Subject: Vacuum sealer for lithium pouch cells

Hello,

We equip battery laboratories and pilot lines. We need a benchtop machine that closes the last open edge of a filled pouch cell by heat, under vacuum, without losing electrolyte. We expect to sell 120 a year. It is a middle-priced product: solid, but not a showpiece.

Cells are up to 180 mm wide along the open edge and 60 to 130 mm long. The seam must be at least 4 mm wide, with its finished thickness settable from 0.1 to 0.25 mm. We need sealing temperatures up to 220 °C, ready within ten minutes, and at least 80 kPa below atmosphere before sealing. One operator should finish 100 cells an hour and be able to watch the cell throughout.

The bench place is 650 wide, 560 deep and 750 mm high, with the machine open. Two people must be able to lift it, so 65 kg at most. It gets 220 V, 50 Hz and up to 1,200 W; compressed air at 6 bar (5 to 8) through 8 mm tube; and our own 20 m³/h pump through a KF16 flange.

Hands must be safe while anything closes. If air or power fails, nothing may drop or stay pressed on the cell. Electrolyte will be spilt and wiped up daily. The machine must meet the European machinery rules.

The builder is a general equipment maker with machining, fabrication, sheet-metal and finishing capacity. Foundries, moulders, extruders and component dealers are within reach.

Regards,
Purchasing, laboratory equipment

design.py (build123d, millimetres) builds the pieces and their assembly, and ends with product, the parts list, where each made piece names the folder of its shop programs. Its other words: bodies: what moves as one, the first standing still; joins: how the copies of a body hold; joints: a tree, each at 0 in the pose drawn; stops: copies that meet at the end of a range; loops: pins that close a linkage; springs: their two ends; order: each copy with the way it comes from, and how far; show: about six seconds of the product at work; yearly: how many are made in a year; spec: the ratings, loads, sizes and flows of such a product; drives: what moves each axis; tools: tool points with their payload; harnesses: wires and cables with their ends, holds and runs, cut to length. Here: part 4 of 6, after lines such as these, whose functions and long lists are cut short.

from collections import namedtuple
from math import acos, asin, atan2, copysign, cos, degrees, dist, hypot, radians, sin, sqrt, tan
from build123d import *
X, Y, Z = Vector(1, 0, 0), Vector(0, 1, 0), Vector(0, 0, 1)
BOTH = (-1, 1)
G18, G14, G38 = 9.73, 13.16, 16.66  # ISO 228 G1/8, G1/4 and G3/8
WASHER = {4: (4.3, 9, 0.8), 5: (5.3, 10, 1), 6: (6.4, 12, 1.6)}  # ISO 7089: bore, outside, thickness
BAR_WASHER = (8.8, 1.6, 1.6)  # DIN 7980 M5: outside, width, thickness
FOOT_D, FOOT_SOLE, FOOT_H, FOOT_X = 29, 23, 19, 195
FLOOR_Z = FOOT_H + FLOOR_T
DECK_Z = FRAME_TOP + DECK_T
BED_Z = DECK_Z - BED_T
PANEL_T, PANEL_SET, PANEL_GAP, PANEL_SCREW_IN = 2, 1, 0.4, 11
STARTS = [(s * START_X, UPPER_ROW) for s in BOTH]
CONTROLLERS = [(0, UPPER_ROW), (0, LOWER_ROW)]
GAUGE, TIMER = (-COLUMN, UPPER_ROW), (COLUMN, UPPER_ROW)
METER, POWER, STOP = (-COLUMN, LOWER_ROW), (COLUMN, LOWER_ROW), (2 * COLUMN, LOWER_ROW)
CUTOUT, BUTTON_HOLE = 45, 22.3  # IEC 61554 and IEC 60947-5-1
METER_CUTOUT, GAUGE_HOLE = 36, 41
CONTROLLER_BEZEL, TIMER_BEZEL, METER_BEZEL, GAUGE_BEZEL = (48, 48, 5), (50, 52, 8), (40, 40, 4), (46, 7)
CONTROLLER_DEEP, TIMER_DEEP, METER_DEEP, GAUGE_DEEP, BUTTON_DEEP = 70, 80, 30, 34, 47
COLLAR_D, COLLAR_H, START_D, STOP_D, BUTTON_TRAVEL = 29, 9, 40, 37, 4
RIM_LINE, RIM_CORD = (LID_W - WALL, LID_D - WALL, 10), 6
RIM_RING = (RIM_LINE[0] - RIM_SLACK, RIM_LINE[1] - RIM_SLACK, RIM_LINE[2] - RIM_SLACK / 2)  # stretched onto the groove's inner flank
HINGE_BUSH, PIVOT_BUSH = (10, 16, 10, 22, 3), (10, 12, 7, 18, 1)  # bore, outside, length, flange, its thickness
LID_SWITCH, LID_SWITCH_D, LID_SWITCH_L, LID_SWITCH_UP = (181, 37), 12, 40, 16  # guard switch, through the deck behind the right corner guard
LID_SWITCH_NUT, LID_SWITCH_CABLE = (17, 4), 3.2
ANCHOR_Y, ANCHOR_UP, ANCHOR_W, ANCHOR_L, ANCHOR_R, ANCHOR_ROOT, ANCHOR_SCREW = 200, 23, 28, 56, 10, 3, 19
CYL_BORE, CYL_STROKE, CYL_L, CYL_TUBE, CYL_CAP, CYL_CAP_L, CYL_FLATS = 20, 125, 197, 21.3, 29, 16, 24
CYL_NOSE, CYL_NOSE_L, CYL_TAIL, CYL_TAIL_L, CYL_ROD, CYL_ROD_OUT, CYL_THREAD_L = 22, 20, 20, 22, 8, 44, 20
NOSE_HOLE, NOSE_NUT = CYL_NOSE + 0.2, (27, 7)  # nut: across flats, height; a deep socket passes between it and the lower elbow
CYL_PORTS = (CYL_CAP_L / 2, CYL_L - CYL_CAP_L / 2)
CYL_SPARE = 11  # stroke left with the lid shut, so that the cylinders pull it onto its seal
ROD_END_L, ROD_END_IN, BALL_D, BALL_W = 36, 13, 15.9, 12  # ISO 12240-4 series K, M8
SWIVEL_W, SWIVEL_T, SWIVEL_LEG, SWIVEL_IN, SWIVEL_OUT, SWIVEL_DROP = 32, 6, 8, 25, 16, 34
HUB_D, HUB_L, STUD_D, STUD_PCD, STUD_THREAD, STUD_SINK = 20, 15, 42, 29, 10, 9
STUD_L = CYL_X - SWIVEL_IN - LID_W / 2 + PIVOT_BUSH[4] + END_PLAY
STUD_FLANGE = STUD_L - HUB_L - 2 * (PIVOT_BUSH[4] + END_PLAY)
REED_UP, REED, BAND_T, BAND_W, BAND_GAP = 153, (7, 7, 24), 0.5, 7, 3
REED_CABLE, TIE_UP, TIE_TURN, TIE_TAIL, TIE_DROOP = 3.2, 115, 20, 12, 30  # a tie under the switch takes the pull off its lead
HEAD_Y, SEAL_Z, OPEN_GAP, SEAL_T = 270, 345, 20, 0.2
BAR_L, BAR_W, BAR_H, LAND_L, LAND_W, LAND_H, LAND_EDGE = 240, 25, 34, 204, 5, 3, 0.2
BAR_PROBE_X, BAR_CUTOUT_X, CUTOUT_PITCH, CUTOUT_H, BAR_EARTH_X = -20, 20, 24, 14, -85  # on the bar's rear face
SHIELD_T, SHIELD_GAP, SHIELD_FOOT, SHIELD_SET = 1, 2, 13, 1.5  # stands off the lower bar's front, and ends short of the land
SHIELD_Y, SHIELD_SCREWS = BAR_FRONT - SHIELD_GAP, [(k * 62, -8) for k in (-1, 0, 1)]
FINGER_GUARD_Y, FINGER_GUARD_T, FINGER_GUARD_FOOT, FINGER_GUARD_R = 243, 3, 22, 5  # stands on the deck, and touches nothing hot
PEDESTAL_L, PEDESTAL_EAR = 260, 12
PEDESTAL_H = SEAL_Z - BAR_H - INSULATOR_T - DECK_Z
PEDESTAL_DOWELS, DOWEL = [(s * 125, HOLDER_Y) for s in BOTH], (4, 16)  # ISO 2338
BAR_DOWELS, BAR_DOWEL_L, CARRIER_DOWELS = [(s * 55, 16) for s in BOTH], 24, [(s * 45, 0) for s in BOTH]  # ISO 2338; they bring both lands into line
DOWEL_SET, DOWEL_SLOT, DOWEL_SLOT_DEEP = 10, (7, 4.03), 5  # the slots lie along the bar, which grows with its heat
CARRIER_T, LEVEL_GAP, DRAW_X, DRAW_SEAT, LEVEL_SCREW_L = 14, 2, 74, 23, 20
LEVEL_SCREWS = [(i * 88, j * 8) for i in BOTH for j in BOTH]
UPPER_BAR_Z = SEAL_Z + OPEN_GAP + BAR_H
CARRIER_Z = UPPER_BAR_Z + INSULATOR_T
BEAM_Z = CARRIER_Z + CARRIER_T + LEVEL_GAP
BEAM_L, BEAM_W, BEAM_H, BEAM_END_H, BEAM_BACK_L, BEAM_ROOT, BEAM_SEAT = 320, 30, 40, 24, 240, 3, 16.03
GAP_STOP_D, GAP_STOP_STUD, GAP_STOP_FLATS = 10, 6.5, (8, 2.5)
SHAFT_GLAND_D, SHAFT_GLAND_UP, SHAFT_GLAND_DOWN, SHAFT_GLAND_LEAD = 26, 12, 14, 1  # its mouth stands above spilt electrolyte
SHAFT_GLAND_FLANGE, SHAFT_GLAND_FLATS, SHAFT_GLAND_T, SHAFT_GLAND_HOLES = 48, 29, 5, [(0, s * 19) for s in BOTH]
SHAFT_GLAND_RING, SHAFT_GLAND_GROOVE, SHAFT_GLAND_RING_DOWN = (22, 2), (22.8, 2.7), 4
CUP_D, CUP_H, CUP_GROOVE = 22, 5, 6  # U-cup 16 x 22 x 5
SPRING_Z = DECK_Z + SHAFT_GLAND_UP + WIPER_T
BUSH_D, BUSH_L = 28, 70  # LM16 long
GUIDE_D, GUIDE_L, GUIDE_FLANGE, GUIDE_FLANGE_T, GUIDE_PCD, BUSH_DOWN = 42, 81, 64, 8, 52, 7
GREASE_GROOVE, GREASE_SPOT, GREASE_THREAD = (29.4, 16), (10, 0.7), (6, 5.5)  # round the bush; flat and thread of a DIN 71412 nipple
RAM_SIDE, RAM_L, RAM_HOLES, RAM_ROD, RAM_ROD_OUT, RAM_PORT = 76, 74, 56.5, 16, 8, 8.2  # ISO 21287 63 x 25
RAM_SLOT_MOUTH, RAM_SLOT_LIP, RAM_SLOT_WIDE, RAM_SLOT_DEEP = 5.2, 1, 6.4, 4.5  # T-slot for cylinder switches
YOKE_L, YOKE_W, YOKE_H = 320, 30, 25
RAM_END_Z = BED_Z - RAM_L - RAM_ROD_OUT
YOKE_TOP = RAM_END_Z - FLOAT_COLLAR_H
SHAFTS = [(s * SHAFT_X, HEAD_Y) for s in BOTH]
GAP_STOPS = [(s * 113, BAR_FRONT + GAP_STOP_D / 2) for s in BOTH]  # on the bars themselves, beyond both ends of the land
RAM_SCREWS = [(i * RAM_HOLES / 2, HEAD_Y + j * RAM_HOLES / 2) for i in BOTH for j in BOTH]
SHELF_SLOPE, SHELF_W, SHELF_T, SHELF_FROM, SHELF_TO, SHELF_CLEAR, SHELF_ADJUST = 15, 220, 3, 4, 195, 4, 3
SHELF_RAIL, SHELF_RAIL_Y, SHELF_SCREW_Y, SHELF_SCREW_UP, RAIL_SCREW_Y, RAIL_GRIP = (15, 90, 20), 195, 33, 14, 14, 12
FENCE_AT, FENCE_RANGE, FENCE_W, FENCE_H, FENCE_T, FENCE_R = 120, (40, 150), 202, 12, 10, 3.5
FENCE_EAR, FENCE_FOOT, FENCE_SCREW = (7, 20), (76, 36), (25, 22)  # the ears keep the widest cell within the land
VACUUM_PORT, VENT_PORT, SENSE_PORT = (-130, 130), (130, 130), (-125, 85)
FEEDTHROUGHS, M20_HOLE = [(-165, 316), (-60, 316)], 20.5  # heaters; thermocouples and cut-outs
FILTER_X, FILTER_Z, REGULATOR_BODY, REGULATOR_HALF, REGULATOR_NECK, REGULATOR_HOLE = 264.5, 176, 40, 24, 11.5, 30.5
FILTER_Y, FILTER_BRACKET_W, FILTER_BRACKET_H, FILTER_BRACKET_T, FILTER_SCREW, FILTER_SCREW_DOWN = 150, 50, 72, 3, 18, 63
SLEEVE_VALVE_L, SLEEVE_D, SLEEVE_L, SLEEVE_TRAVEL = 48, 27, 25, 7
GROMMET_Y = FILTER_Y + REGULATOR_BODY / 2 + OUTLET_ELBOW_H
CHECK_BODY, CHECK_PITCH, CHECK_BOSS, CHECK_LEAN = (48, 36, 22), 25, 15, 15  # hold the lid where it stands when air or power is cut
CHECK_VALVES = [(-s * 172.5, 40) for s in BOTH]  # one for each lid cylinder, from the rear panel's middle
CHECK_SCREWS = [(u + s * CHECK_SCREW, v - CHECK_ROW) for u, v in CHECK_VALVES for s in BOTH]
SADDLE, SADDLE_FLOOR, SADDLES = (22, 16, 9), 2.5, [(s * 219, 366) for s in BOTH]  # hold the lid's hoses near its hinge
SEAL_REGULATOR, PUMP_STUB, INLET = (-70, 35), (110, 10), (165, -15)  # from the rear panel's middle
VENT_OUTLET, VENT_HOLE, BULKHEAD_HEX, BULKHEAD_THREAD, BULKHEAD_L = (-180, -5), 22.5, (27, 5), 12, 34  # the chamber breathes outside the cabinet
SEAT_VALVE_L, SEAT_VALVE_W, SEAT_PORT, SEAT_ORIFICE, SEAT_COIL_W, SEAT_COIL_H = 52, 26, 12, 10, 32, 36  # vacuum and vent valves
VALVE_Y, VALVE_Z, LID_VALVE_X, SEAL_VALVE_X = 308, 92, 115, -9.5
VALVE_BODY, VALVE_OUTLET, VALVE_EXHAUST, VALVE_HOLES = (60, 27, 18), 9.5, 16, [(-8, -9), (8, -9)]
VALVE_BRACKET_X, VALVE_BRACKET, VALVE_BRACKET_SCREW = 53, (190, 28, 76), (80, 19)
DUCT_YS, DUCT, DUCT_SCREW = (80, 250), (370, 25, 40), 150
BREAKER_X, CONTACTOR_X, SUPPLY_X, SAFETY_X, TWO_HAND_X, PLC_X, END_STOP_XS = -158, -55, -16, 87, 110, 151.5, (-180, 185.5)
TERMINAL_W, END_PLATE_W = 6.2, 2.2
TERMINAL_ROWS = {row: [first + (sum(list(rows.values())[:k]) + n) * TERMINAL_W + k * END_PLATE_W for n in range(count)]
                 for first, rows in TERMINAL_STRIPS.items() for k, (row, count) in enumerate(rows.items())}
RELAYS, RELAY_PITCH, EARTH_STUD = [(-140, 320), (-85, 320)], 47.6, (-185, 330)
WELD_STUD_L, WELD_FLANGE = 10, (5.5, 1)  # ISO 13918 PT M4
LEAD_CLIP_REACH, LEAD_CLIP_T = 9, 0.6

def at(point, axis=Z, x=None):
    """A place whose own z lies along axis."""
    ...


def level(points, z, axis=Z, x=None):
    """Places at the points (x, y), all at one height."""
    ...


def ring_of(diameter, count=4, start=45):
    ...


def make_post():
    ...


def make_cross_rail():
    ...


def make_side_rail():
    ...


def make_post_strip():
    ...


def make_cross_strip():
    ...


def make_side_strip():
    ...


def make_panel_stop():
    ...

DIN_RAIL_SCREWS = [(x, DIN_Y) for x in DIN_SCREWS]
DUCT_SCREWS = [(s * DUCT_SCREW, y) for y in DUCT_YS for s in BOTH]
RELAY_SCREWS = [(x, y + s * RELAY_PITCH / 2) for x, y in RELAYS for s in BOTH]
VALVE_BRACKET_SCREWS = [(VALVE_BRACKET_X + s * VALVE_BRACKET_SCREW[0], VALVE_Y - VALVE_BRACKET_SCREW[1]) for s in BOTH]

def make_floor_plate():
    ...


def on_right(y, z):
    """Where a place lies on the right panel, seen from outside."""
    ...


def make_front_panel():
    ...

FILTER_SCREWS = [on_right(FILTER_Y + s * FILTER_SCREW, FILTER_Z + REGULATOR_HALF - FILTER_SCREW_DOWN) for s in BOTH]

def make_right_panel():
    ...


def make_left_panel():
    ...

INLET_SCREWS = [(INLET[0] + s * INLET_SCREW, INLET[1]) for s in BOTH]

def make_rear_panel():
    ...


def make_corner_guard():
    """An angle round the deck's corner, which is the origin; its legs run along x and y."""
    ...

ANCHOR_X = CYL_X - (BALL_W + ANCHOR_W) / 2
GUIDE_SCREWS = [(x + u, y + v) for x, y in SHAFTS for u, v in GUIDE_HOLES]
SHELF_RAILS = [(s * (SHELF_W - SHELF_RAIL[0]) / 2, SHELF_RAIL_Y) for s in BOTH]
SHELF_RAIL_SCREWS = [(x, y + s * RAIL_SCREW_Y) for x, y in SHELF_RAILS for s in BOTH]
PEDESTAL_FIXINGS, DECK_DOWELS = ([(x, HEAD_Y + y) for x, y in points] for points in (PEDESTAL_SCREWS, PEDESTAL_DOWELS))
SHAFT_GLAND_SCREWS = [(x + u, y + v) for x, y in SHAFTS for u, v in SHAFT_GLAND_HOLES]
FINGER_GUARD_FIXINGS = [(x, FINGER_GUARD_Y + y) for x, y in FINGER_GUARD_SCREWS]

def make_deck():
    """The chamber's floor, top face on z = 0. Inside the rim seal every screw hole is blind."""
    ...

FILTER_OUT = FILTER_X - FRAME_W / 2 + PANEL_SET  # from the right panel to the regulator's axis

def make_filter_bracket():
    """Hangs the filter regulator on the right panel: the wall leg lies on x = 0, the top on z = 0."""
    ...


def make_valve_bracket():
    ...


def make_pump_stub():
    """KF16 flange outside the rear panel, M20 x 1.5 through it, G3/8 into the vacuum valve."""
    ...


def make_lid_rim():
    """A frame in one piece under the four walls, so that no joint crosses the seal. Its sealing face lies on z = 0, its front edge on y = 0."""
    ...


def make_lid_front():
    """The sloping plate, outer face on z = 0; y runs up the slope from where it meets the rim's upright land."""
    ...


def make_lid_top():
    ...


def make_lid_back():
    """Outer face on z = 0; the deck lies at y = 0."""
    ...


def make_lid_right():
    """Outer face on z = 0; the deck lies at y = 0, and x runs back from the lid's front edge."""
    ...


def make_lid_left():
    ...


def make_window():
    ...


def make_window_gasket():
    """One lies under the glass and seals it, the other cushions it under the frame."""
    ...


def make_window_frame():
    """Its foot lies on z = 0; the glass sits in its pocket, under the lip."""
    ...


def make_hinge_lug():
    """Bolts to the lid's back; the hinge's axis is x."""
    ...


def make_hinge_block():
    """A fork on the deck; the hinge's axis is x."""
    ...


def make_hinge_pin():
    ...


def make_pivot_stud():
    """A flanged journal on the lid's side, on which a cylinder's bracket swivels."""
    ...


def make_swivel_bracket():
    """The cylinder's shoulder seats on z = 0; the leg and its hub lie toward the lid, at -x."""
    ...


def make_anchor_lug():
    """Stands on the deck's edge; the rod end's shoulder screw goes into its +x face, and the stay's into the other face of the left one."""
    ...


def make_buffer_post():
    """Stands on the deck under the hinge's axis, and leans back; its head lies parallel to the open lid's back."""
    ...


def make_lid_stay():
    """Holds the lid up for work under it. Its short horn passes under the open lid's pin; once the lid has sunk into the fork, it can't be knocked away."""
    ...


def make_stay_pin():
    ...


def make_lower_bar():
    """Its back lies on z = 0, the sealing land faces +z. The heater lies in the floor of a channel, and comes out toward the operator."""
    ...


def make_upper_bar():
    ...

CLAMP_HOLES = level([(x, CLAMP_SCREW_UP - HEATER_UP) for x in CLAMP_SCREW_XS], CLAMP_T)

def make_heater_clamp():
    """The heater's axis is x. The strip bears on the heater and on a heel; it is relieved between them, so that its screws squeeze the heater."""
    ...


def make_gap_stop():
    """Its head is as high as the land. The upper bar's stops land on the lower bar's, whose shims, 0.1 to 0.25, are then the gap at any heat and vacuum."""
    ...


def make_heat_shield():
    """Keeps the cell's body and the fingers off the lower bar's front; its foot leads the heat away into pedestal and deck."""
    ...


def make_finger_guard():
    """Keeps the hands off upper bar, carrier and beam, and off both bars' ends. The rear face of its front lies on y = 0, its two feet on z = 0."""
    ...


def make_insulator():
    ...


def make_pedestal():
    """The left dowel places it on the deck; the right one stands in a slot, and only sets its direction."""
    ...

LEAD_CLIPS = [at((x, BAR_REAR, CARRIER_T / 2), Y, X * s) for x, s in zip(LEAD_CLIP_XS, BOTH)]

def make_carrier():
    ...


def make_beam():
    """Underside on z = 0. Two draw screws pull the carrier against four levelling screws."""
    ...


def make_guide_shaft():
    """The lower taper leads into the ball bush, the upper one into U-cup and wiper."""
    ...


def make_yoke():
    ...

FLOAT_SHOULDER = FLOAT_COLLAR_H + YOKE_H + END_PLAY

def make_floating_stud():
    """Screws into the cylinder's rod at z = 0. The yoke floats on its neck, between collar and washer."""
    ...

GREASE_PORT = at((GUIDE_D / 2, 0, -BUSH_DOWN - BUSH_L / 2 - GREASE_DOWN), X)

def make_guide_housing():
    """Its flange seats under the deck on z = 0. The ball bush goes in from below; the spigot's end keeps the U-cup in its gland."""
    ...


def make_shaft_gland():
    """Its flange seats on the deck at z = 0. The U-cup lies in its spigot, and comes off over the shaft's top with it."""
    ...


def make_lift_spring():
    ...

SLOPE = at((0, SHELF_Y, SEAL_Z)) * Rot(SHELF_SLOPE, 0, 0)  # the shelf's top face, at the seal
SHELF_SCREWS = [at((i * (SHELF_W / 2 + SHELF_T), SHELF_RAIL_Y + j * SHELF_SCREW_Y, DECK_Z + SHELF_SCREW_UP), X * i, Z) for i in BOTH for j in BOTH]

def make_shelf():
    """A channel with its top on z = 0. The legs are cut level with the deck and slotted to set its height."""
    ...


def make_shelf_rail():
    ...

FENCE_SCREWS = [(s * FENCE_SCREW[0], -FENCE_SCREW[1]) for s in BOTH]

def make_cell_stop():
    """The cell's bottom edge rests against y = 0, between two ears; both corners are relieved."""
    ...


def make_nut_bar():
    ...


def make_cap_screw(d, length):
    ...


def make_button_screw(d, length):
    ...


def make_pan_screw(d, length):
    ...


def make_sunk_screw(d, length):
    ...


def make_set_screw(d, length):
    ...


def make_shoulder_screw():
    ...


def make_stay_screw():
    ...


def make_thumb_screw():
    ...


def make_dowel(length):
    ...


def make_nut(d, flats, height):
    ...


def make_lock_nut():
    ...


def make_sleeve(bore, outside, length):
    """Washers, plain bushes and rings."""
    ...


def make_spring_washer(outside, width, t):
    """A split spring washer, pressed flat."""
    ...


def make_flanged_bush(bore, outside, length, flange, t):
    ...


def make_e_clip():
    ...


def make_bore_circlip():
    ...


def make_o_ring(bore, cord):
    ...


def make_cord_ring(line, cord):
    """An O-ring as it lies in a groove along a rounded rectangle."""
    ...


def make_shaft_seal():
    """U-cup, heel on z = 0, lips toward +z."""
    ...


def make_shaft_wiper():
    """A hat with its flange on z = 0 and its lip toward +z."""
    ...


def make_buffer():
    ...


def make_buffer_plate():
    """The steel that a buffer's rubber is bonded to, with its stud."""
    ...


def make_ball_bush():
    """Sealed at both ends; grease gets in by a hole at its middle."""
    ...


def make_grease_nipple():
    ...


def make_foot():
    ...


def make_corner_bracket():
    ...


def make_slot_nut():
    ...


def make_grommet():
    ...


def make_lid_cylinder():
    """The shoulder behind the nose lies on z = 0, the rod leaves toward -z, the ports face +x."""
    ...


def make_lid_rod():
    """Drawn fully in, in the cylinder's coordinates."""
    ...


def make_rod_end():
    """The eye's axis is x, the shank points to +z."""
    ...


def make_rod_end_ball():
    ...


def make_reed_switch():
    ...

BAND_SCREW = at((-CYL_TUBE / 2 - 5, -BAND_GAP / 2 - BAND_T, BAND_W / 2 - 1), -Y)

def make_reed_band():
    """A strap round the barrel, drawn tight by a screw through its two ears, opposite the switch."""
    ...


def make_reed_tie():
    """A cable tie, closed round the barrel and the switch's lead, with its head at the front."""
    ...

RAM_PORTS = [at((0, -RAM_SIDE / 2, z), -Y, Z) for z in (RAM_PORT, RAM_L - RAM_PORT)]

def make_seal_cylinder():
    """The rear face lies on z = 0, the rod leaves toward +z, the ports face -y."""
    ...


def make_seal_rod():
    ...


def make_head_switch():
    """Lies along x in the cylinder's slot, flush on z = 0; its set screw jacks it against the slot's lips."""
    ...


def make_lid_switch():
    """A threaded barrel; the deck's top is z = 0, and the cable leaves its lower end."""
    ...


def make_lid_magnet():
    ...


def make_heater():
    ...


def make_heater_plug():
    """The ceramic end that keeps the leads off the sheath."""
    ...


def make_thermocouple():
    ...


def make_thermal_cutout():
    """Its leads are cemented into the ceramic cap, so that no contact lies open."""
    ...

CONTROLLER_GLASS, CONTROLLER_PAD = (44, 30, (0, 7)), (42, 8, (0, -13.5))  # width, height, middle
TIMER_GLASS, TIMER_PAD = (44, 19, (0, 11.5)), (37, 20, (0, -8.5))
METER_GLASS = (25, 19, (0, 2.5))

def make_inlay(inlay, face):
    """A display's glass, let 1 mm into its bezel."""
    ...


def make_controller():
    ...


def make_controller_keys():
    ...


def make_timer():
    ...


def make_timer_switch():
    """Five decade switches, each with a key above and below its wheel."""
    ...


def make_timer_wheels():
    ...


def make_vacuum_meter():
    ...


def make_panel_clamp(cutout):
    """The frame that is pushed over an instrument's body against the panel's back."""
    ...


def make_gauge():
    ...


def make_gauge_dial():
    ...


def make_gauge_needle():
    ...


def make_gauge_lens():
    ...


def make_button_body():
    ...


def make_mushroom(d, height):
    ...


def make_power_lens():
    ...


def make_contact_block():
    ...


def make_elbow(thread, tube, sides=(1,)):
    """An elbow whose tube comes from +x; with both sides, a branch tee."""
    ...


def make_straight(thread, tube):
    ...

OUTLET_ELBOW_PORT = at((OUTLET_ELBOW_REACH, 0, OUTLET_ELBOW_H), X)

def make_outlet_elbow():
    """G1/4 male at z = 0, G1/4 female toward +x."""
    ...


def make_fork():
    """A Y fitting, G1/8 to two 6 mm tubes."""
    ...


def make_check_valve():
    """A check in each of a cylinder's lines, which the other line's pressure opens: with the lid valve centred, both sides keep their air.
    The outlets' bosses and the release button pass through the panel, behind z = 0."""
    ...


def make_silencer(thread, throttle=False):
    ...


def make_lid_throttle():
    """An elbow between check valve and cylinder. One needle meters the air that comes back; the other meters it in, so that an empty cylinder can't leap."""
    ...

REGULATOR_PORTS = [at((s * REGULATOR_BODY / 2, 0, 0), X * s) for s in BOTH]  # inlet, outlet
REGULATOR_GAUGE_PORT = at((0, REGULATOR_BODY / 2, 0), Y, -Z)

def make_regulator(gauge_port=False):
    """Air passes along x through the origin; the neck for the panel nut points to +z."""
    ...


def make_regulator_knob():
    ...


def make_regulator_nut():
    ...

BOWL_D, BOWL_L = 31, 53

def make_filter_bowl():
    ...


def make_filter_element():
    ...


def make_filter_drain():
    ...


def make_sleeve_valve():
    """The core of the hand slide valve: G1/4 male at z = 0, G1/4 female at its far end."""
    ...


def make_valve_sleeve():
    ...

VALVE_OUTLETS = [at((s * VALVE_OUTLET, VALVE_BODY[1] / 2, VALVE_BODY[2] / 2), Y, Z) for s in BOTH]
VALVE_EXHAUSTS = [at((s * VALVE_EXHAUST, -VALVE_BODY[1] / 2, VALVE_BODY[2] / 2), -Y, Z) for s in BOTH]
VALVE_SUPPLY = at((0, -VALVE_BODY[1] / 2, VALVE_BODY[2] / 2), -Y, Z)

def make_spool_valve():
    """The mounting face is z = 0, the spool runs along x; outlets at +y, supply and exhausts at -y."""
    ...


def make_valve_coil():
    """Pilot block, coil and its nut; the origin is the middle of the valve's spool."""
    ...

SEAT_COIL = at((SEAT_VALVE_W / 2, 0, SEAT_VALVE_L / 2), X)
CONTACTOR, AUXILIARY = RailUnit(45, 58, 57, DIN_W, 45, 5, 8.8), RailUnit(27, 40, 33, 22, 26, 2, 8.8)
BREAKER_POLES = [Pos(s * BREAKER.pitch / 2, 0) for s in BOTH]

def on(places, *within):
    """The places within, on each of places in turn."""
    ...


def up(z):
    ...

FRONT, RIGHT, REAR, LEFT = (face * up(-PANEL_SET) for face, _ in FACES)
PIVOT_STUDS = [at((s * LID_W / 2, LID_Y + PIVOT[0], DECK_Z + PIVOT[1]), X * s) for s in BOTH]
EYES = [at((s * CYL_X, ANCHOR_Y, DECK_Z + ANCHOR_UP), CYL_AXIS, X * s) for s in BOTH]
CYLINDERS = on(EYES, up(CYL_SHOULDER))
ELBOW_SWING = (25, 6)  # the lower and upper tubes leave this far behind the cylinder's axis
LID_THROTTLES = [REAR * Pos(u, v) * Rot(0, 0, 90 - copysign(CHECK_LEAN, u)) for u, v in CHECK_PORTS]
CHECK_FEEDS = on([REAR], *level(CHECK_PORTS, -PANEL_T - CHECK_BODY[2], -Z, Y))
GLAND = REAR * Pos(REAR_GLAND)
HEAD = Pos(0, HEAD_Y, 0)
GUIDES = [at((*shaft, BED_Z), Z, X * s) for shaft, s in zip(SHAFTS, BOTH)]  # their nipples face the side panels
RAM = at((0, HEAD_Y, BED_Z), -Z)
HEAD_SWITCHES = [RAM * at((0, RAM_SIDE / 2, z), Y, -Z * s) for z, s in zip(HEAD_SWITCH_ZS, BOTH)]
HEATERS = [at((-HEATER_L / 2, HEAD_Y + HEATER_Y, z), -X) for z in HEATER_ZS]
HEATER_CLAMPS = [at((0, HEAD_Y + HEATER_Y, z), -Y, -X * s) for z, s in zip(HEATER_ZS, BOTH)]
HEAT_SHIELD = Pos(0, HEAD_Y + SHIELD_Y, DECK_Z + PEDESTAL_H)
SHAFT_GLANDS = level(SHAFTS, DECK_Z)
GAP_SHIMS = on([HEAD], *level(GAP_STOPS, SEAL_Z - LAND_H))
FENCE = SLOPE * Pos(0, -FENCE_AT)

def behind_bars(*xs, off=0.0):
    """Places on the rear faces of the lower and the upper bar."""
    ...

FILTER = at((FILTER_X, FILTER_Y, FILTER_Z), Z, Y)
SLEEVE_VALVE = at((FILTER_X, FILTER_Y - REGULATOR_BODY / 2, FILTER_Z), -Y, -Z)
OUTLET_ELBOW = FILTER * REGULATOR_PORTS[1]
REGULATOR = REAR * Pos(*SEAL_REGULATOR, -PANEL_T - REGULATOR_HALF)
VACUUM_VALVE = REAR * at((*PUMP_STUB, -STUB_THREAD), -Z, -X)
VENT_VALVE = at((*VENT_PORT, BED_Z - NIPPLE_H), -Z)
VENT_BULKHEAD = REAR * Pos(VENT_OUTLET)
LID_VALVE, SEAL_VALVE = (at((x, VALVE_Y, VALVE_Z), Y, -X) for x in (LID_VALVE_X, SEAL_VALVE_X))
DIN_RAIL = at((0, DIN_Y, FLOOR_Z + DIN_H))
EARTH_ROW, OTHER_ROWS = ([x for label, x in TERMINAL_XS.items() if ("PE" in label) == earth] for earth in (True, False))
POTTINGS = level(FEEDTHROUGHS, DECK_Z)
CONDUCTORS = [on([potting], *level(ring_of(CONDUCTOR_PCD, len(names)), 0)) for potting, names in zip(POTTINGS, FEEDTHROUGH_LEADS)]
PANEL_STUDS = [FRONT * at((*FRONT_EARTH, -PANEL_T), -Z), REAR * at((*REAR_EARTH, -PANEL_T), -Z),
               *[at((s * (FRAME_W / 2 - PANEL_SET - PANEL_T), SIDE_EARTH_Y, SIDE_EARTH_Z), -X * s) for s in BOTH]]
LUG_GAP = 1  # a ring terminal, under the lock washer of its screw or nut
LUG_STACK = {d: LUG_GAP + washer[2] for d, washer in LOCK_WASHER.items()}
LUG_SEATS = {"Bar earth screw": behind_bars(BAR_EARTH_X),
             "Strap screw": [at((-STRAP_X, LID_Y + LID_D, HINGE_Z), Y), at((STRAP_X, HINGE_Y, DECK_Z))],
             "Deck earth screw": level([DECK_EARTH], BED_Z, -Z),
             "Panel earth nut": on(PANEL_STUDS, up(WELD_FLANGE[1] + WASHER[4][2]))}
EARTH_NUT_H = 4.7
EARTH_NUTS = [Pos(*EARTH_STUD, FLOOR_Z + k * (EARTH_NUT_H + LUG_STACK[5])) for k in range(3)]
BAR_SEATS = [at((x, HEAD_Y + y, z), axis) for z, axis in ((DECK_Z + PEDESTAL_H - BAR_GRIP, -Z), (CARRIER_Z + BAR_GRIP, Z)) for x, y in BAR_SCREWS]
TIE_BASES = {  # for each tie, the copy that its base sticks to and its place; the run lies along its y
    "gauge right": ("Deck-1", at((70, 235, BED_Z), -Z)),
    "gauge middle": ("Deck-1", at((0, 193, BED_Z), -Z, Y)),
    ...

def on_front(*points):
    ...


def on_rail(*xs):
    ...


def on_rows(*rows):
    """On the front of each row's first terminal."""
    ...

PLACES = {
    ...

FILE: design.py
    "Stud screw": on(PIVOT_STUDS, *level(ring_of(STUD_PCD), STUD_FLANGE)),
    "Swivel bracket": CYLINDERS,
    "Pivot bush": on(CYLINDERS, at((-SWIVEL_IN, 0, -SWIVEL_DROP), X), at((-SWIVEL_IN - HUB_L, 0, -SWIVEL_DROP), -X)),
    "Pivot washer": on(PIVOT_STUDS, up(STUD_L)),
    "Pivot screw": on(PIVOT_STUDS, up(STUD_L + WASHER[6][2])),
    "Lid cylinder": CYLINDERS,
    "Lid cylinder rod": on(CYLINDERS, up(-CYL_SPARE)),
    "Nose nut": on(CYLINDERS, at((0, 0, -SWIVEL_T), -Z)),
    "Rod nut": on(EYES, up(ROD_END_L)),
    "Rod end": EYES,
    "Rod end ball": EYES,
    "Anchor lug": [at((s * ANCHOR_X, ANCHOR_Y, DECK_Z), Z, X * s) for s in BOTH],
    "Anchor screw": on(EYES, at((-BALL_W / 2, 0, 0), X)),
    "Cylinder elbow": [cylinder * at((CYL_FLATS / 2, 0, z), X, -Z) * Rot(0, 0, s * swing)
                       for cylinder, s in zip(CYLINDERS, BOTH) for z, swing in zip(CYL_PORTS, ELBOW_SWING)],
    "Reed switch": [CYLINDERS[0] * up(REED_UP)],
    "Reed band": [CYLINDERS[0] * up(REED_UP)],
    "Band screw": [CYLINDERS[0] * up(REED_UP) * BAND_SCREW],
    "Reed tie": [CYLINDERS[0] * up(TIE_UP)],
    # sealing head
    "Pedestal": [HEAD * up(DECK_Z)],
    "Pedestal dowel": level(DECK_DOWELS, DECK_Z - DOWEL[1] / 2),
    "Pedestal screw": level(PEDESTAL_FIXINGS, DECK_Z + PEDESTAL_EAR),
    "Insulator": on([HEAD], up(DECK_Z + PEDESTAL_H), up(UPPER_BAR_Z)),
    "Lower bar": [HEAD * up(SEAL_Z - BAR_H)],
    "Upper bar": [HEAD * up(UPPER_BAR_Z)],
    "Bar dowel": on([HEAD], *level(BAR_DOWELS, DECK_Z + PEDESTAL_H - DOWEL_SET), *level(BAR_DOWELS, CARRIER_Z + DOWEL_SET, -Z)),
    "Bar washer": BAR_SEATS,
    "Bar screw": on(BAR_SEATS, up(BAR_WASHER[2])),
    "Heater": HEATERS,
    "Heater plug": HEATERS,
    "Heater clamp": HEATER_CLAMPS,
    "Heater clamp screw": on(HEATER_CLAMPS, *CLAMP_HOLES),
    "Heat shield": [HEAT_SHIELD],
    "Shield screw": on([HEAT_SHIELD], *level(SHIELD_SCREWS, SHIELD_T)),
    "Finger guard": [Pos(0, FINGER_GUARD_Y, DECK_Z)],
    "Finger guard screw": level(FINGER_GUARD_FIXINGS, DECK_Z + FINGER_GUARD_T),
    "Thermocouple": behind_bars(BAR_PROBE_X),
    "Thermal cut-out": behind_bars(BAR_CUTOUT_X),
    "Cut-out screw": behind_bars(*[BAR_CUTOUT_X + s * CUTOUT_PITCH / 2 for s in BOTH], off=0.8),
    "Carrier": [HEAD * up(CARRIER_Z)],
    "Carrier dowel": on([HEAD], *level(CARRIER_DOWELS, CARRIER_Z + CARRIER_T - DOWEL_SET)),
    "Beam": [HEAD * up(BEAM_Z)],
    "Draw screw": level([(s * DRAW_X, HEAD_Y) for s in BOTH], BEAM_Z + DRAW_SEAT),
    "Levelling screw": on([HEAD], *level(LEVEL_SCREWS, BEAM_Z - LEVEL_GAP + LEVEL_SCREW_L)),
    "Guide shaft": level(SHAFTS, YOKE_TOP),
    "Shaft screw": level(SHAFTS, YOKE_TOP - YOKE_H, -Z),
    "Beam screw": level(SHAFTS, BEAM_Z + BEAM_END_H),
    "Lift spring": level(SHAFTS, SPRING_Z),
    "Gap shim": GAP_SHIMS,
    "Gap stop": on(GAP_SHIMS, up(SEAL_T)) + on([HEAD], *level(GAP_STOPS, SEAL_Z + OPEN_GAP + LAND_H, -Z)),
    "Guide housing": GUIDES,

    "Guide screw": level(GUIDE_SCREWS, BED_Z - GUIDE_FLANGE_T, -Z),
    "Shaft gland": SHAFT_GLANDS,
    "Shaft gland screw": level(SHAFT_GLAND_SCREWS, DECK_Z + SHAFT_GLAND_T),
    "Guide O-ring": on(SHAFT_GLANDS, up(-SHAFT_GLAND_RING_DOWN)),
    "Shaft seal": on(SHAFT_GLANDS, at((0, 0, CUP_GROOVE - SHAFT_GLAND_DOWN), -Z)),  # lips toward the air
    "Shaft wiper": on(SHAFT_GLANDS, up(SHAFT_GLAND_UP)),
    "Ball bush": on(GUIDES, at((0, 0, -BUSH_DOWN), -Z)),
    "Bush circlip": on(GUIDES, at((0, 0, -BUSH_DOWN - BUSH_L - 0.05), -Z)),
    "Grease nipple": on(GUIDES, GREASE_PORT * up(-GREASE_SPOT[1])),
    "Seal cylinder": [RAM],
    "Seal cylinder rod": [RAM],
    "Cylinder washer": level(RAM_SCREWS, BED_Z - RAM_L, -Z),
    "Cylinder screw": level(RAM_SCREWS, BED_Z - RAM_L - WASHER[6][2], -Z),
    "Seal cylinder elbow": [RAM * port * Rot(0, 0, swing) for port, swing in zip(RAM_PORTS, (45, -90))],
    "Head switch": HEAD_SWITCHES,
    "Head switch screw": on(HEAD_SWITCHES, up(4 - RAM_SLOT_DEEP)),
    "Floating stud": [HEAD * up(RAM_END_Z)],
    "Yoke": [HEAD * up(YOKE_TOP)],
    "Yoke washer": [HEAD * at((0, 0, RAM_END_Z - FLOAT_SHOULDER), -Z)],
    "Yoke nut": [HEAD * at((0, 0, RAM_END_Z - FLOAT_SHOULDER - 2), -Z)],
    # cell shelf
    "Shelf rail": level(SHELF_RAILS, DECK_Z),
    "Shelf rail screw": level(SHELF_RAIL_SCREWS, DECK_Z + RAIL_GRIP),
    "Shelf": [SLOPE],
    "Shelf washer": SHELF_SCREWS,
    "Shelf screw": on(SHELF_SCREWS, up(WASHER[4][2])),
    "Cell stop": [FENCE],
    "Nut bar": [FENCE * Pos(0, -FENCE_SCREW[1], -SHELF_T)],
    "Thumb screw": on([FENCE], *level(FENCE_SCREWS, FENCE_H)),
    # front panel
    "Temperature controller": on_front(*CONTROLLERS),
    "Controller display": on_front(*CONTROLLERS),
    "Controller keys": on_front(*CONTROLLERS),
    "Controller clamp": on_front(*CONTROLLERS),
    "Timer": on_front(TIMER),
    "Timer display": on_front(TIMER),
    "Timer switch": on_front(TIMER),
    "Timer wheels": on_front(TIMER),
    "Timer clamp": on_front(TIMER),
    "Vacuum meter": on_front(METER),
    "Meter display": on_front(METER),
    "Meter clamp": on_front(METER),
    "Pressure gauge": on_front(GAUGE),
    "Gauge dial": on_front(GAUGE),
    "Gauge needle": on_front(GAUGE),
    "Gauge lens": on_front(GAUGE),
    "Gauge clamp": [FRONT * at((*GAUGE, -PANEL_T), -Z)],
    "Instrument fitting": [FRONT * at((*GAUGE, -GAUGE_DEEP), -Z)],
    "Meter elbow": [FRONT * at((*METER, -METER_DEEP), -Z, -X)],
    "Start button": on_front(*STARTS),
    "Start mushroom": on_front(*STARTS),
    "Start contacts": on_front(*STARTS),
    "Emergency stop": on_front(STOP),
    "Stop mushroom": on_front(STOP),
    "Stop contacts": on_front(STOP),
    "Power button": on_front(POWER),
    "Power lens": on_front(POWER),
    "Power contacts": on_front(POWER),
    "Button nut": on([FRONT], *level([*STARTS, STOP, POWER], -PANEL_T, -Z)),
    # air
    "Filter bracket": [Pos(FILTER_X - FILTER_OUT, FILTER_Y, FILTER_Z + REGULATOR_HALF + FILTER_BRACKET_T)],
    "Filter screw": on([RIGHT], *level(FILTER_SCREWS, FILTER_BRACKET_T)),
    "Filter screw nut": on([RIGHT], *level(FILTER_SCREWS, -PANEL_T, -Z)),
    "Filter regulator": [FILTER],
    "Filter knob": [FILTER * up(REGULATOR_HALF + REGULATOR_NECK)],
    "Filter bowl": [FILTER * up(-REGULATOR_HALF)],
    "Filter element": [FILTER * up(-REGULATOR_HALF)],
    "Filter drain": [FILTER * up(-REGULATOR_HALF - BOWL_L)],
    "Regulator nut": [FILTER * up(REGULATOR_HALF + FILTER_BRACKET_T), REGULATOR * up(REGULATOR_HALF + PANEL_T)],
    "Shut-off valve": [SLEEVE_VALVE],
    "Shut-off sleeve": [SLEEVE_VALVE],
    "Supply elbow": [SLEEVE_VALVE * up(SLEEVE_VALVE_L), REGULATOR * REGULATOR_PORTS[1] * Rot(0, 0, 180)],
    "Outlet elbow": [OUTLET_ELBOW],
    "Supply fitting": [OUTLET_ELBOW * OUTLET_ELBOW_PORT],
    "Grommet": [RIGHT * Pos(on_right(GROMMET_Y, FILTER_Z))],
    "Check valve": on([REAR], *level(CHECK_VALVES, -PANEL_T, -Z)),
    "Check valve screw": on([REAR], *level(CHECK_SCREWS, 0)),
    "Lid throttle": LID_THROTTLES,
    "Check valve elbow": on(CHECK_FEEDS[:2], Rot(0, 0, -2 * CHECK_LEAN)),
    "Check valve fitting": CHECK_FEEDS[2:],
    "Seal regulator": [REGULATOR],
    "Seal regulator knob": [REGULATOR * up(REGULATOR_HALF + REGULATOR_NECK)],
    "Supply tee": [REGULATOR * REGULATOR_PORTS[0] * Rot(0, 0, 15)],
    "Gauge elbow": [REGULATOR * REGULATOR_GAUGE_PORT],
    "Valve bracket": [Pos(VALVE_BRACKET_X, VALVE_Y, FLOOR_Z)],
    "Lid valve": [LID_VALVE],
    "Lid valve coil": on([LID_VALVE * up(VALVE_BODY[2] / 2)], Rot(0, 0, 0), Rot(0, 0, 180)),
    "Seal valve": [SEAL_VALVE],
    "Seal valve coil": [SEAL_VALVE * up(VALVE_BODY[2] / 2)],
    "Valve screw": on([LID_VALVE, SEAL_VALVE], *level(VALVE_HOLES, VALVE_BODY[2])),
    "Valve nut": on([LID_VALVE, SEAL_VALVE], *level(VALVE_HOLES, -PANEL_T, -Z)),
    "Valve elbow": on([LID_VALVE, SEAL_VALVE], VALVE_SUPPLY),
    "Lid valve silencer": on([LID_VALVE], *VALVE_EXHAUSTS),
    "Throttle silencer": on([SEAL_VALVE], *VALVE_EXHAUSTS),
    "Lid valve fork": on([LID_VALVE], *VALVE_OUTLETS),
    "Seal valve elbow": [SEAL_VALVE * VALVE_OUTLETS[0] * Rot(0, 0, -90)],
    "Seal valve fitting": [SEAL_VALVE * VALVE_OUTLETS[1]],
    # vacuum
    "Pump stub": [REAR * Pos(PUMP_STUB)],
    "Port nut": [*level(FEEDTHROUGHS, BED_Z, -Z), REAR * at((*PUMP_STUB, -PANEL_T), -Z)],
    "Vacuum valve": [VACUUM_VALVE],
    "Vacuum valve coil": [VACUUM_VALVE * SEAT_COIL],
    "Vacuum elbow": [VACUUM_VALVE * up(SEAT_VALVE_L) * Rot(0, 0, 90), at((*VACUUM_PORT, BED_Z), -Z, Y) * Rot(0, 0, 20),
                     VENT_VALVE * up(SEAT_VALVE_L) * Rot(0, 0, -50)],
    "Sense fitting": level([SENSE_PORT], BED_Z, -Z),
    "Port strainer": level([VACUUM_PORT, VENT_PORT], DECK_Z),
    "Sense strainer": level([SENSE_PORT], DECK_Z),
    "Vent nipple": level([VENT_PORT], BED_Z, -Z),
    "Vent valve": [VENT_VALVE],
    "Vent valve coil": [VENT_VALVE * SEAT_COIL],
    "Vent bulkhead": [VENT_BULKHEAD],
    "Bulkhead nut": [VENT_BULKHEAD * at((0, 0, -PANEL_T), -Z)],
    "Vent filter": [VENT_BULKHEAD * up(BULKHEAD_HEX[1])],
    # electrics
    "Feedthrough": POTTINGS,
    "Power potting": POTTINGS[:1],
    "Power conductor": CONDUCTORS[0],
    "Signal potting": POTTINGS[1:],
    "Signal conductor": CONDUCTORS[1],
    "Feedthrough O-ring": level(FEEDTHROUGHS, DECK_Z + 0.75),
    "Mains inlet": [REAR * Pos(INLET)],
    "Inlet screw": on([REAR], *level(INLET_SCREWS, 3)),
    "Inlet nut": on([REAR], *level(INLET_SCREWS, -PANEL_T, -Z)),
    "Sensor gland": [GLAND],
    "Gland nut": [GLAND * at((0, 0, -PANEL_T), -Z)],
    "Mounting rail": [DIN_RAIL],
    "Mounting rail screw": level(DIN_RAIL_SCREWS, FLOOR_Z + 1),
    "Breaker": on_rail(BREAKER_X),
    "Breaker pole": on(on_rail(BREAKER_X), *BREAKER_POLES),
    "Contactor": on_rail(CONTACTOR_X),
    "Auxiliary contacts": on(on_rail(CONTACTOR_X), up(CONTACTOR.height)),
    "Power supply": on_rail(SUPPLY_X),
    "Safety relay": on_rail(SAFETY_X),
    "Two-hand relay": on_rail(TWO_HAND_X),
    "PLC": on_rail(PLC_X),
    "Earth terminal": on_rail(*EARTH_ROW),
    "Earth terminal bar": on_rail(*EARTH_ROW),
    "Terminal": on_rail(*OTHER_ROWS),
    "Terminal bar": on_rail(*OTHER_ROWS),
    "End plate": on_rail(*[xs[-1] + (TERMINAL_W + END_PLATE_W) / 2 for xs in TERMINAL_ROWS.values()]),
    "Mains bridge": on_rows("L", "N"),
    "Plus bridge": on_rows("P"),
    "Minus bridge": on_rows("M"),
    "End stop": on_rail(*END_STOP_XS),
    "Wire duct": level([(0, y) for y in DUCT_YS], FLOOR_Z),
    "Duct cover": level([(0, y) for y in DUCT_YS], FLOOR_Z + DUCT[2]),
    "Solid state relay": level(RELAYS, FLOOR_Z, Z, Y),
    "Chassis screw": level(DUCT_SCREWS + VALVE_BRACKET_SCREWS, FLOOR_Z + PANEL_T) + level(RELAY_SCREWS, FLOOR_Z + 3),
    "Tie saddle": level(SADDLES, DECK_Z),
    "Saddle screw": level(SADDLES, DECK_Z + SADDLE_FLOOR),
    "Tie base": [place for _, place in TIE_BASES.values()],
    "Lead clip": [HEAD * up(CARRIER_Z) * LEAD_CLIPS[0]],
    "Probe clip": [HEAD * up(CARRIER_Z) * LEAD_CLIPS[1]],
    "Lead clip screw": on([HEAD * up(CARRIER_Z)], *on(LEAD_CLIPS, up(LEAD_CLIP_T))),
    "Earth lock washer": on(sum(LUG_SEATS.values(), []), up(LUG_GAP)),
    **{name: on(seats, up(LUG_STACK[4])) for name, seats in LUG_SEATS.items()},
    "Earth stud": level([EARTH_STUD], FOOT_H, -Z),
    "Earth nut": EARTH_NUTS,
    "Stud lock washer": on(EARTH_NUTS[:2], up(EARTH_NUT_H + LUG_GAP)),
    "Front earth stud": PANEL_STUDS[:1],
    "Rear earth stud": PANEL_STUDS[1:2],
    "Side earth stud": PANEL_STUDS[2:],
    "Panel earth washer": on(PANEL_STUDS, up(WELD_FLANGE[1])),
}


def placed(name, piece):
    return [place * piece for place in PLACES[name]]


if __name__ == "__main__":
    assembly = Compound(children=[
        *placed("Floor plate", make_floor_plate()),  # Floor plate
        *placed("Foot", make_foot()),  # Foot
        *placed("Foot screw", make_cap_screw(5, 10)),  # Foot screw
        *placed("Post", make_post()),  # Post
        *placed("Floor washer", make_sleeve(*WASHER[6])),  # Floor washer
        *placed("Floor screw", make_cap_screw(6, 25)),  # Floor screw
        *placed("Cross rail", make_cross_rail()),  # Cross rail
        *placed("Side rail", make_side_rail()),  # Side rail
        *placed("Corner bracket", make_corner_bracket()),  # Corner bracket
        *placed("Slot nut", make_slot_nut()),  # Slot nut
        *placed("Frame screw", make_cap_screw(6, 12)),  # Frame screw
        *placed("Post strip", make_post_strip()),  # Post strip
        *placed("Cross strip", make_cross_strip()),  # Cross strip
        *placed("Side strip", make_side_strip()),  # Side strip
        *placed("Panel stop", make_panel_stop()),  # Panel stop
        *placed("Front panel", make_front_panel()),  # Front panel
        *placed("Right panel", make_right_panel()),  # Right panel
        *placed("Rear panel", make_rear_panel()),  # Rear panel
        *placed("Left panel", make_left_panel()),  # Left panel
        *placed("Panel screw", make_pan_screw(4, 8)),  # Panel screw
        *placed("Deck", make_deck()),  # Deck
        *placed("Deck screw", make_cap_screw(6, 25)),  # Deck screw
        *placed("Corner guard", make_corner_guard()),  # Corner guard
        *placed("Guard screw", make_pan_screw(4, 10)),  # Guard screw
        *placed("Rim seal", make_cord_ring(RIM_RING, RIM_CORD)),  # Rim seal
        *placed("Lid rim", make_lid_rim()),  # Lid rim
        *placed("Lid front", make_lid_front()),  # Lid front
        *placed("Lid top", make_lid_top()),  # Lid top
        *placed("Lid back", make_lid_back()),  # Lid back
        *placed("Lid left", make_lid_left()),  # Lid left
        *placed("Lid right", make_lid_right()),  # Lid right
        *placed("Window gasket", make_window_gasket()),  # Window gasket
        *placed("Window", make_window()),  # Window
        *placed("Window frame", make_window_frame()),  # Window frame
        *placed("Window washer", make_sleeve(5.3, 9, 1)),  # Window washer
        *placed("Window screw", make_cap_screw(5, 25)),  # Window screw
        *placed("Hinge lug", make_hinge_lug()),  # Hinge lug
        *placed("Lug screw", make_cap_screw(5, 20)),  # Lug screw
        *placed("Hinge bush", make_flanged_bush(*HINGE_BUSH)),  # Hinge bush
        *placed("Hinge block", make_hinge_block()),  # Hinge block
        *placed("Block screw", make_cap_screw(6, 20)),  # Block screw
        *placed("Hinge pin", make_hinge_pin()),  # Hinge pin
        *placed("Hinge clip", make_e_clip()),  # Hinge clip
        *placed("Guard switch", make_lid_switch()),  # Guard switch
        *placed("Guard switch magnet", make_lid_magnet()),  # Guard switch magnet
        *placed("Guard switch screw", make_cap_screw(4, 16)),  # Guard switch screw
        *placed("Guard switch nut", make_nut(LID_SWITCH_D, *LID_SWITCH_NUT)),  # Guard switch nut
        *placed("Buffer post", make_buffer_post()),  # Buffer post
        *placed("Buffer post screw", make_cap_screw(6, 20)),  # Buffer post screw
        *placed("Buffer", make_buffer()),  # Buffer
        *placed("Buffer plate", make_buffer_plate()),  # Buffer plate
        *placed("Lid stay", make_lid_stay()),  # Lid stay
        *placed("Stay screw", make_stay_screw()),  # Stay screw
        *placed("Stay pin", make_stay_pin()),  # Stay pin
        *placed("Stay pin screw", make_cap_screw(5, 25)),  # Stay pin screw
        *placed("Pivot stud", make_pivot_stud()),  # Pivot stud
        *placed("Stud screw", make_sunk_screw(4, 12)),  # Stud screw
        *placed("Swivel bracket", make_swivel_bracket()),  # Swivel bracket
        *placed("Pivot bush", make_flanged_bush(*PIVOT_BUSH)),  # Pivot bush
        *placed("Pivot washer", make_sleeve(*WASHER[6])),  # Pivot washer
        *placed("Pivot screw", make_button_screw(6, 10)),  # Pivot screw
        *placed("Lid cylinder", make_lid_cylinder()),  # Lid cylinder
        *placed("Lid cylinder rod", make_lid_rod()),  # Lid cylinder rod
        *placed("Nose nut", make_nut(CYL_NOSE, *NOSE_NUT)),  # Nose nut
        *placed("Rod nut", make_nut(8, 13, 4)),  # Rod nut
        *placed("Rod end", make_rod_end()),  # Rod end
        *placed("Rod end ball", make_rod_end_ball()),  # Rod end ball
        *placed("Anchor lug", make_anchor_lug()),  # Anchor lug
        *placed("Anchor screw", make_shoulder_screw()),  # Anchor screw
        *placed("Cylinder elbow", make_elbow(G18, 6)),  # Cylinder elbow
        *placed("Reed switch", make_reed_switch()),  # Reed switch
        *placed("Reed band", make_reed_band()),  # Reed band
        *placed("Band screw", make_pan_screw(3, 6)),  # Band screw
        *placed("Reed tie", make_reed_tie()),  # Reed tie
        *placed("Pedestal", make_pedestal()),  # Pedestal
        *placed("Pedestal dowel", make_dowel(DOWEL[1])),  # Pedestal dowel
        *placed("Pedestal screw", make_cap_screw(5, 20)),  # Pedestal screw
        *placed("Insulator", make_insulator()),  # Insulator
        *placed("Lower bar", make_lower_bar()),  # Lower bar
        *placed("Upper bar", make_upper_bar()),  # Upper bar
        *placed("Bar dowel", make_dowel(BAR_DOWEL_L)),  # Bar dowel
        *placed("Bar washer", make_spring_washer(*BAR_WASHER)),  # Bar washer
        *placed("Bar screw", make_cap_screw(5, 25)),  # Bar screw
        *placed("Heater", make_heater()),  # Heater
        *placed("Heater plug", make_heater_plug()),  # Heater plug
        *placed("Heater clamp", make_heater_clamp()),  # Heater clamp
        *placed("Heater clamp screw", make_sunk_screw(4, 16)),  # Heater clamp screw
        *placed("Heat shield", make_heat_shield()),  # Heat shield
        *placed("Shield screw", make_cap_screw(3, 6)),  # Shield screw
        *placed("Finger guard", make_finger_guard()),  # Finger guard
        *placed("Finger guard screw", make_cap_screw(4, 10)),  # Finger guard screw
        *placed("Thermocouple", make_thermocouple()),  # Thermocouple
        *placed("Thermal cut-out", make_thermal_cutout()),  # Thermal cut-out
        *placed("Cut-out screw", make_pan_screw(3, 6)),  # Cut-out screw
        *placed("Bar earth screw", make_pan_screw(4, 6)),  # Bar earth screw
        *placed("Carrier", make_carrier()),  # Carrier
        *placed("Carrier dowel", make_dowel(DOWEL[1])),  # Carrier dowel
        *placed("Beam", make_beam()),  # Beam
        *placed("Draw screw", make_cap_screw(6, 35)),  # Draw screw
        *placed("Levelling screw", make_set_screw(6, LEVEL_SCREW_L)),  # Levelling screw
        *placed("Guide shaft", make_guide_shaft()),  # Guide shaft
        *placed("Shaft screw", make_cap_screw(8, 40)),  # Shaft screw
        *placed("Beam screw", make_cap_screw(8, 35)),  # Beam screw
        *placed("Lift spring", make_lift_spring()),  # Lift spring
        *placed("Gap shim", make_sleeve(5.1, GAP_STOP_D, SEAL_T)),  # Gap shim
        *placed("Gap stop", make_gap_stop()),  # Gap stop
        *placed("Guide housing", make_guide_housing()),  # Guide housing
        *placed("Guide screw", make_cap_screw(5, 16)),  # Guide screw
        *placed("Shaft gland", make_shaft_gland()),  # Shaft gland
        *placed("Shaft gland screw", make_cap_screw(4, 12)),  # Shaft gland screw
        *placed("Guide O-ring", make_o_ring(*SHAFT_GLAND_RING)),  # Guide O-ring
        *placed("Shaft seal", make_shaft_seal()),  # Shaft seal
        *placed("Shaft wiper", make_shaft_wiper()),  # Shaft wiper
        *placed("Ball bush", make_ball_bush()),  # Ball bush
        *placed("Bush circlip", make_bore_circlip()),  # Bush circlip
        *placed("Grease nipple", make_grease_nipple()),  # Grease nipple
        *placed("Seal cylinder", make_seal_cylinder()),  # Seal cylinder
        *placed("Seal cylinder rod", make_seal_rod()),  # Seal cylinder rod
        *placed("Cylinder washer", make_sleeve(*WASHER[6])),  # Cylinder washer
        *placed("Cylinder screw", make_cap_screw(6, 90)),  # Cylinder screw
        *placed("Seal cylinder elbow", make_elbow(G18, 6)),  # Seal cylinder elbow
        *placed("Head switch", make_head_switch()),  # Head switch
        *placed("Head switch screw", make_set_screw(3, 4)),  # Head switch screw
        *placed("Floating stud", make_floating_stud()),  # Floating stud
        *placed("Yoke", make_yoke()),  # Yoke
        *placed("Yoke washer", make_sleeve(8.4, 24, 2)),  # Yoke washer
        *placed("Yoke nut", make_lock_nut()),  # Yoke nut
        *placed("Shelf rail", make_shelf_rail()),  # Shelf rail
        *placed("Shelf rail screw", make_cap_screw(5, 20)),  # Shelf rail screw
        *placed("Shelf", make_shelf()),  # Shelf
        *placed("Shelf washer", make_sleeve(*WASHER[4])),  # Shelf washer
        *placed("Shelf screw", make_cap_screw(4, 12)),  # Shelf screw
        *placed("Cell stop", make_cell_stop()),  # Cell stop
        *placed("Nut bar", make_nut_bar()),  # Nut bar
        *placed("Thumb screw", make_thumb_screw()),  # Thumb screw
        *placed("Temperature controller", make_controller()),  # Temperature controller
        *placed("Controller display", make_inlay(CONTROLLER_GLASS, CONTROLLER_BEZEL[2])),  # Controller display
        *placed("Controller keys", make_controller_keys()),  # Controller keys
        *placed("Controller clamp", make_panel_clamp(CUTOUT)),  # Controller clamp
        *placed("Timer", make_timer()),  # Timer
        *placed("Timer display", make_inlay(TIMER_GLASS, TIMER_BEZEL[2])),  # Timer display
        *placed("Timer switch", make_timer_switch()),  # Timer switch
        *placed("Timer wheels", make_timer_wheels()),  # Timer wheels
        *placed("Timer clamp", make_panel_clamp(CUTOUT)),  # Timer clamp
        *placed("Vacuum meter", make_vacuum_meter()),  # Vacuum meter
        *placed("Meter display", make_inlay(METER_GLASS, METER_BEZEL[2] + 1.5)),  # Meter display
        *placed("Meter clamp", make_panel_clamp(METER_CUTOUT)),  # Meter clamp
        *placed("Pressure gauge", make_gauge()),  # Pressure gauge
        *placed("Gauge dial", make_gauge_dial()),  # Gauge dial
        *placed("Gauge needle", make_gauge_needle()),  # Gauge needle
        *placed("Gauge lens", make_gauge_lens()),  # Gauge lens
        *placed("Gauge clamp", make_sleeve(GAUGE_HOLE - 0.5, GAUGE_HOLE + 5, 10)),  # Gauge clamp
        *placed("Instrument fitting", make_straight(G18, 6)),  # Instrument fitting
        *placed("Meter elbow", make_elbow(G18, 6)),  # Meter elbow
        *placed("Start button", make_button_body()),  # Start button
        *placed("Start mushroom", make_mushroom(START_D, 22)),  # Start mushroom
        *placed("Start contacts", make_contact_block()),  # Start contacts
        *placed("Emergency stop", make_button_body()),  # Emergency stop
        *placed("Stop mushroom", make_mushroom(STOP_D, 27)),  # Stop mushroom
        *placed("Stop contacts", make_contact_block()),  # Stop contacts
        *placed("Power button", make_button_body()),  # Power button
        *placed("Power lens", make_power_lens()),  # Power lens
        *placed("Power contacts", make_contact_block()),  # Power contacts

        *placed("Button nut", make_nut(22, 27, 6)),  # Button nut
        *placed("Filter bracket", make_filter_bracket()),  # Filter bracket
        *placed("Filter screw", make_button_screw(4, 10)),  # Filter screw
        *placed("Filter screw nut", make_nut(4, 7, 3.2)),  # Filter screw nut
        *placed("Filter regulator", make_regulator()),  # Filter regulator
        *placed("Filter knob", make_regulator_knob()),  # Filter knob
        *placed("Filter bowl", make_filter_bowl()),  # Filter bowl
        *placed("Filter element", make_filter_element()),  # Filter element
        *placed("Filter drain", make_filter_drain()),  # Filter drain
        *placed("Regulator nut", make_regulator_nut()),  # Regulator nut
        *placed("Shut-off valve", make_sleeve_valve()),  # Shut-off valve
        *placed("Shut-off sleeve", make_valve_sleeve()),  # Shut-off sleeve
        *placed("Supply elbow", make_elbow(G14, 8)),  # Supply elbow
        *placed("Outlet elbow", make_outlet_elbow()),  # Outlet elbow
        *placed("Supply fitting", make_straight(G14, 8)),  # Supply fitting
        *placed("Grommet", make_grommet()),  # Grommet
        *placed("Check valve", make_check_valve()),  # Check valve
        *placed("Check valve screw", make_button_screw(4, 10)),  # Check valve screw
        *placed("Lid throttle", make_lid_throttle()),  # Lid throttle
        *placed("Check valve elbow", make_elbow(G18, 6)),  # Check valve elbow
        *placed("Check valve fitting", make_straight(G18, 6)),  # Check valve fitting
        *placed("Seal regulator", make_regulator(gauge_port=True)),  # Seal regulator
        *placed("Seal regulator knob", make_regulator_knob()),  # Seal regulator knob
        *placed("Supply tee", make_elbow(G14, 8, BOTH)),  # Supply tee
        *placed("Gauge elbow", make_elbow(G18, 6)),  # Gauge elbow
        *placed("Valve bracket", make_valve_bracket()),  # Valve bracket
        *placed("Lid valve", make_spool_valve()),  # Lid valve
        *placed("Lid valve coil", make_valve_coil()),  # Lid valve coil
        *placed("Seal valve", make_spool_valve()),  # Seal valve
        *placed("Seal valve coil", make_valve_coil()),  # Seal valve coil
        *placed("Valve screw", make_cap_screw(3, 25)),  # Valve screw
        *placed("Valve nut", make_nut(3, 5.5, 2.4)),  # Valve nut
        *placed("Valve elbow", make_elbow(G18, 8)),  # Valve elbow
        *placed("Lid valve silencer", make_silencer(G18)),  # Lid valve silencer
        *placed("Throttle silencer", make_silencer(G18, throttle=True)),  # Throttle silencer
        *placed("Lid valve fork", make_fork()),  # Lid valve fork
        *placed("Seal valve elbow", make_elbow(G18, 6)),  # Seal valve elbow
        *placed("Seal valve fitting", make_straight(G18, 6)),  # Seal valve fitting
        *placed("Pump stub", make_pump_stub()),  # Pump stub
        *placed("Port nut", make_nut(20, 24, 5)),  # Port nut
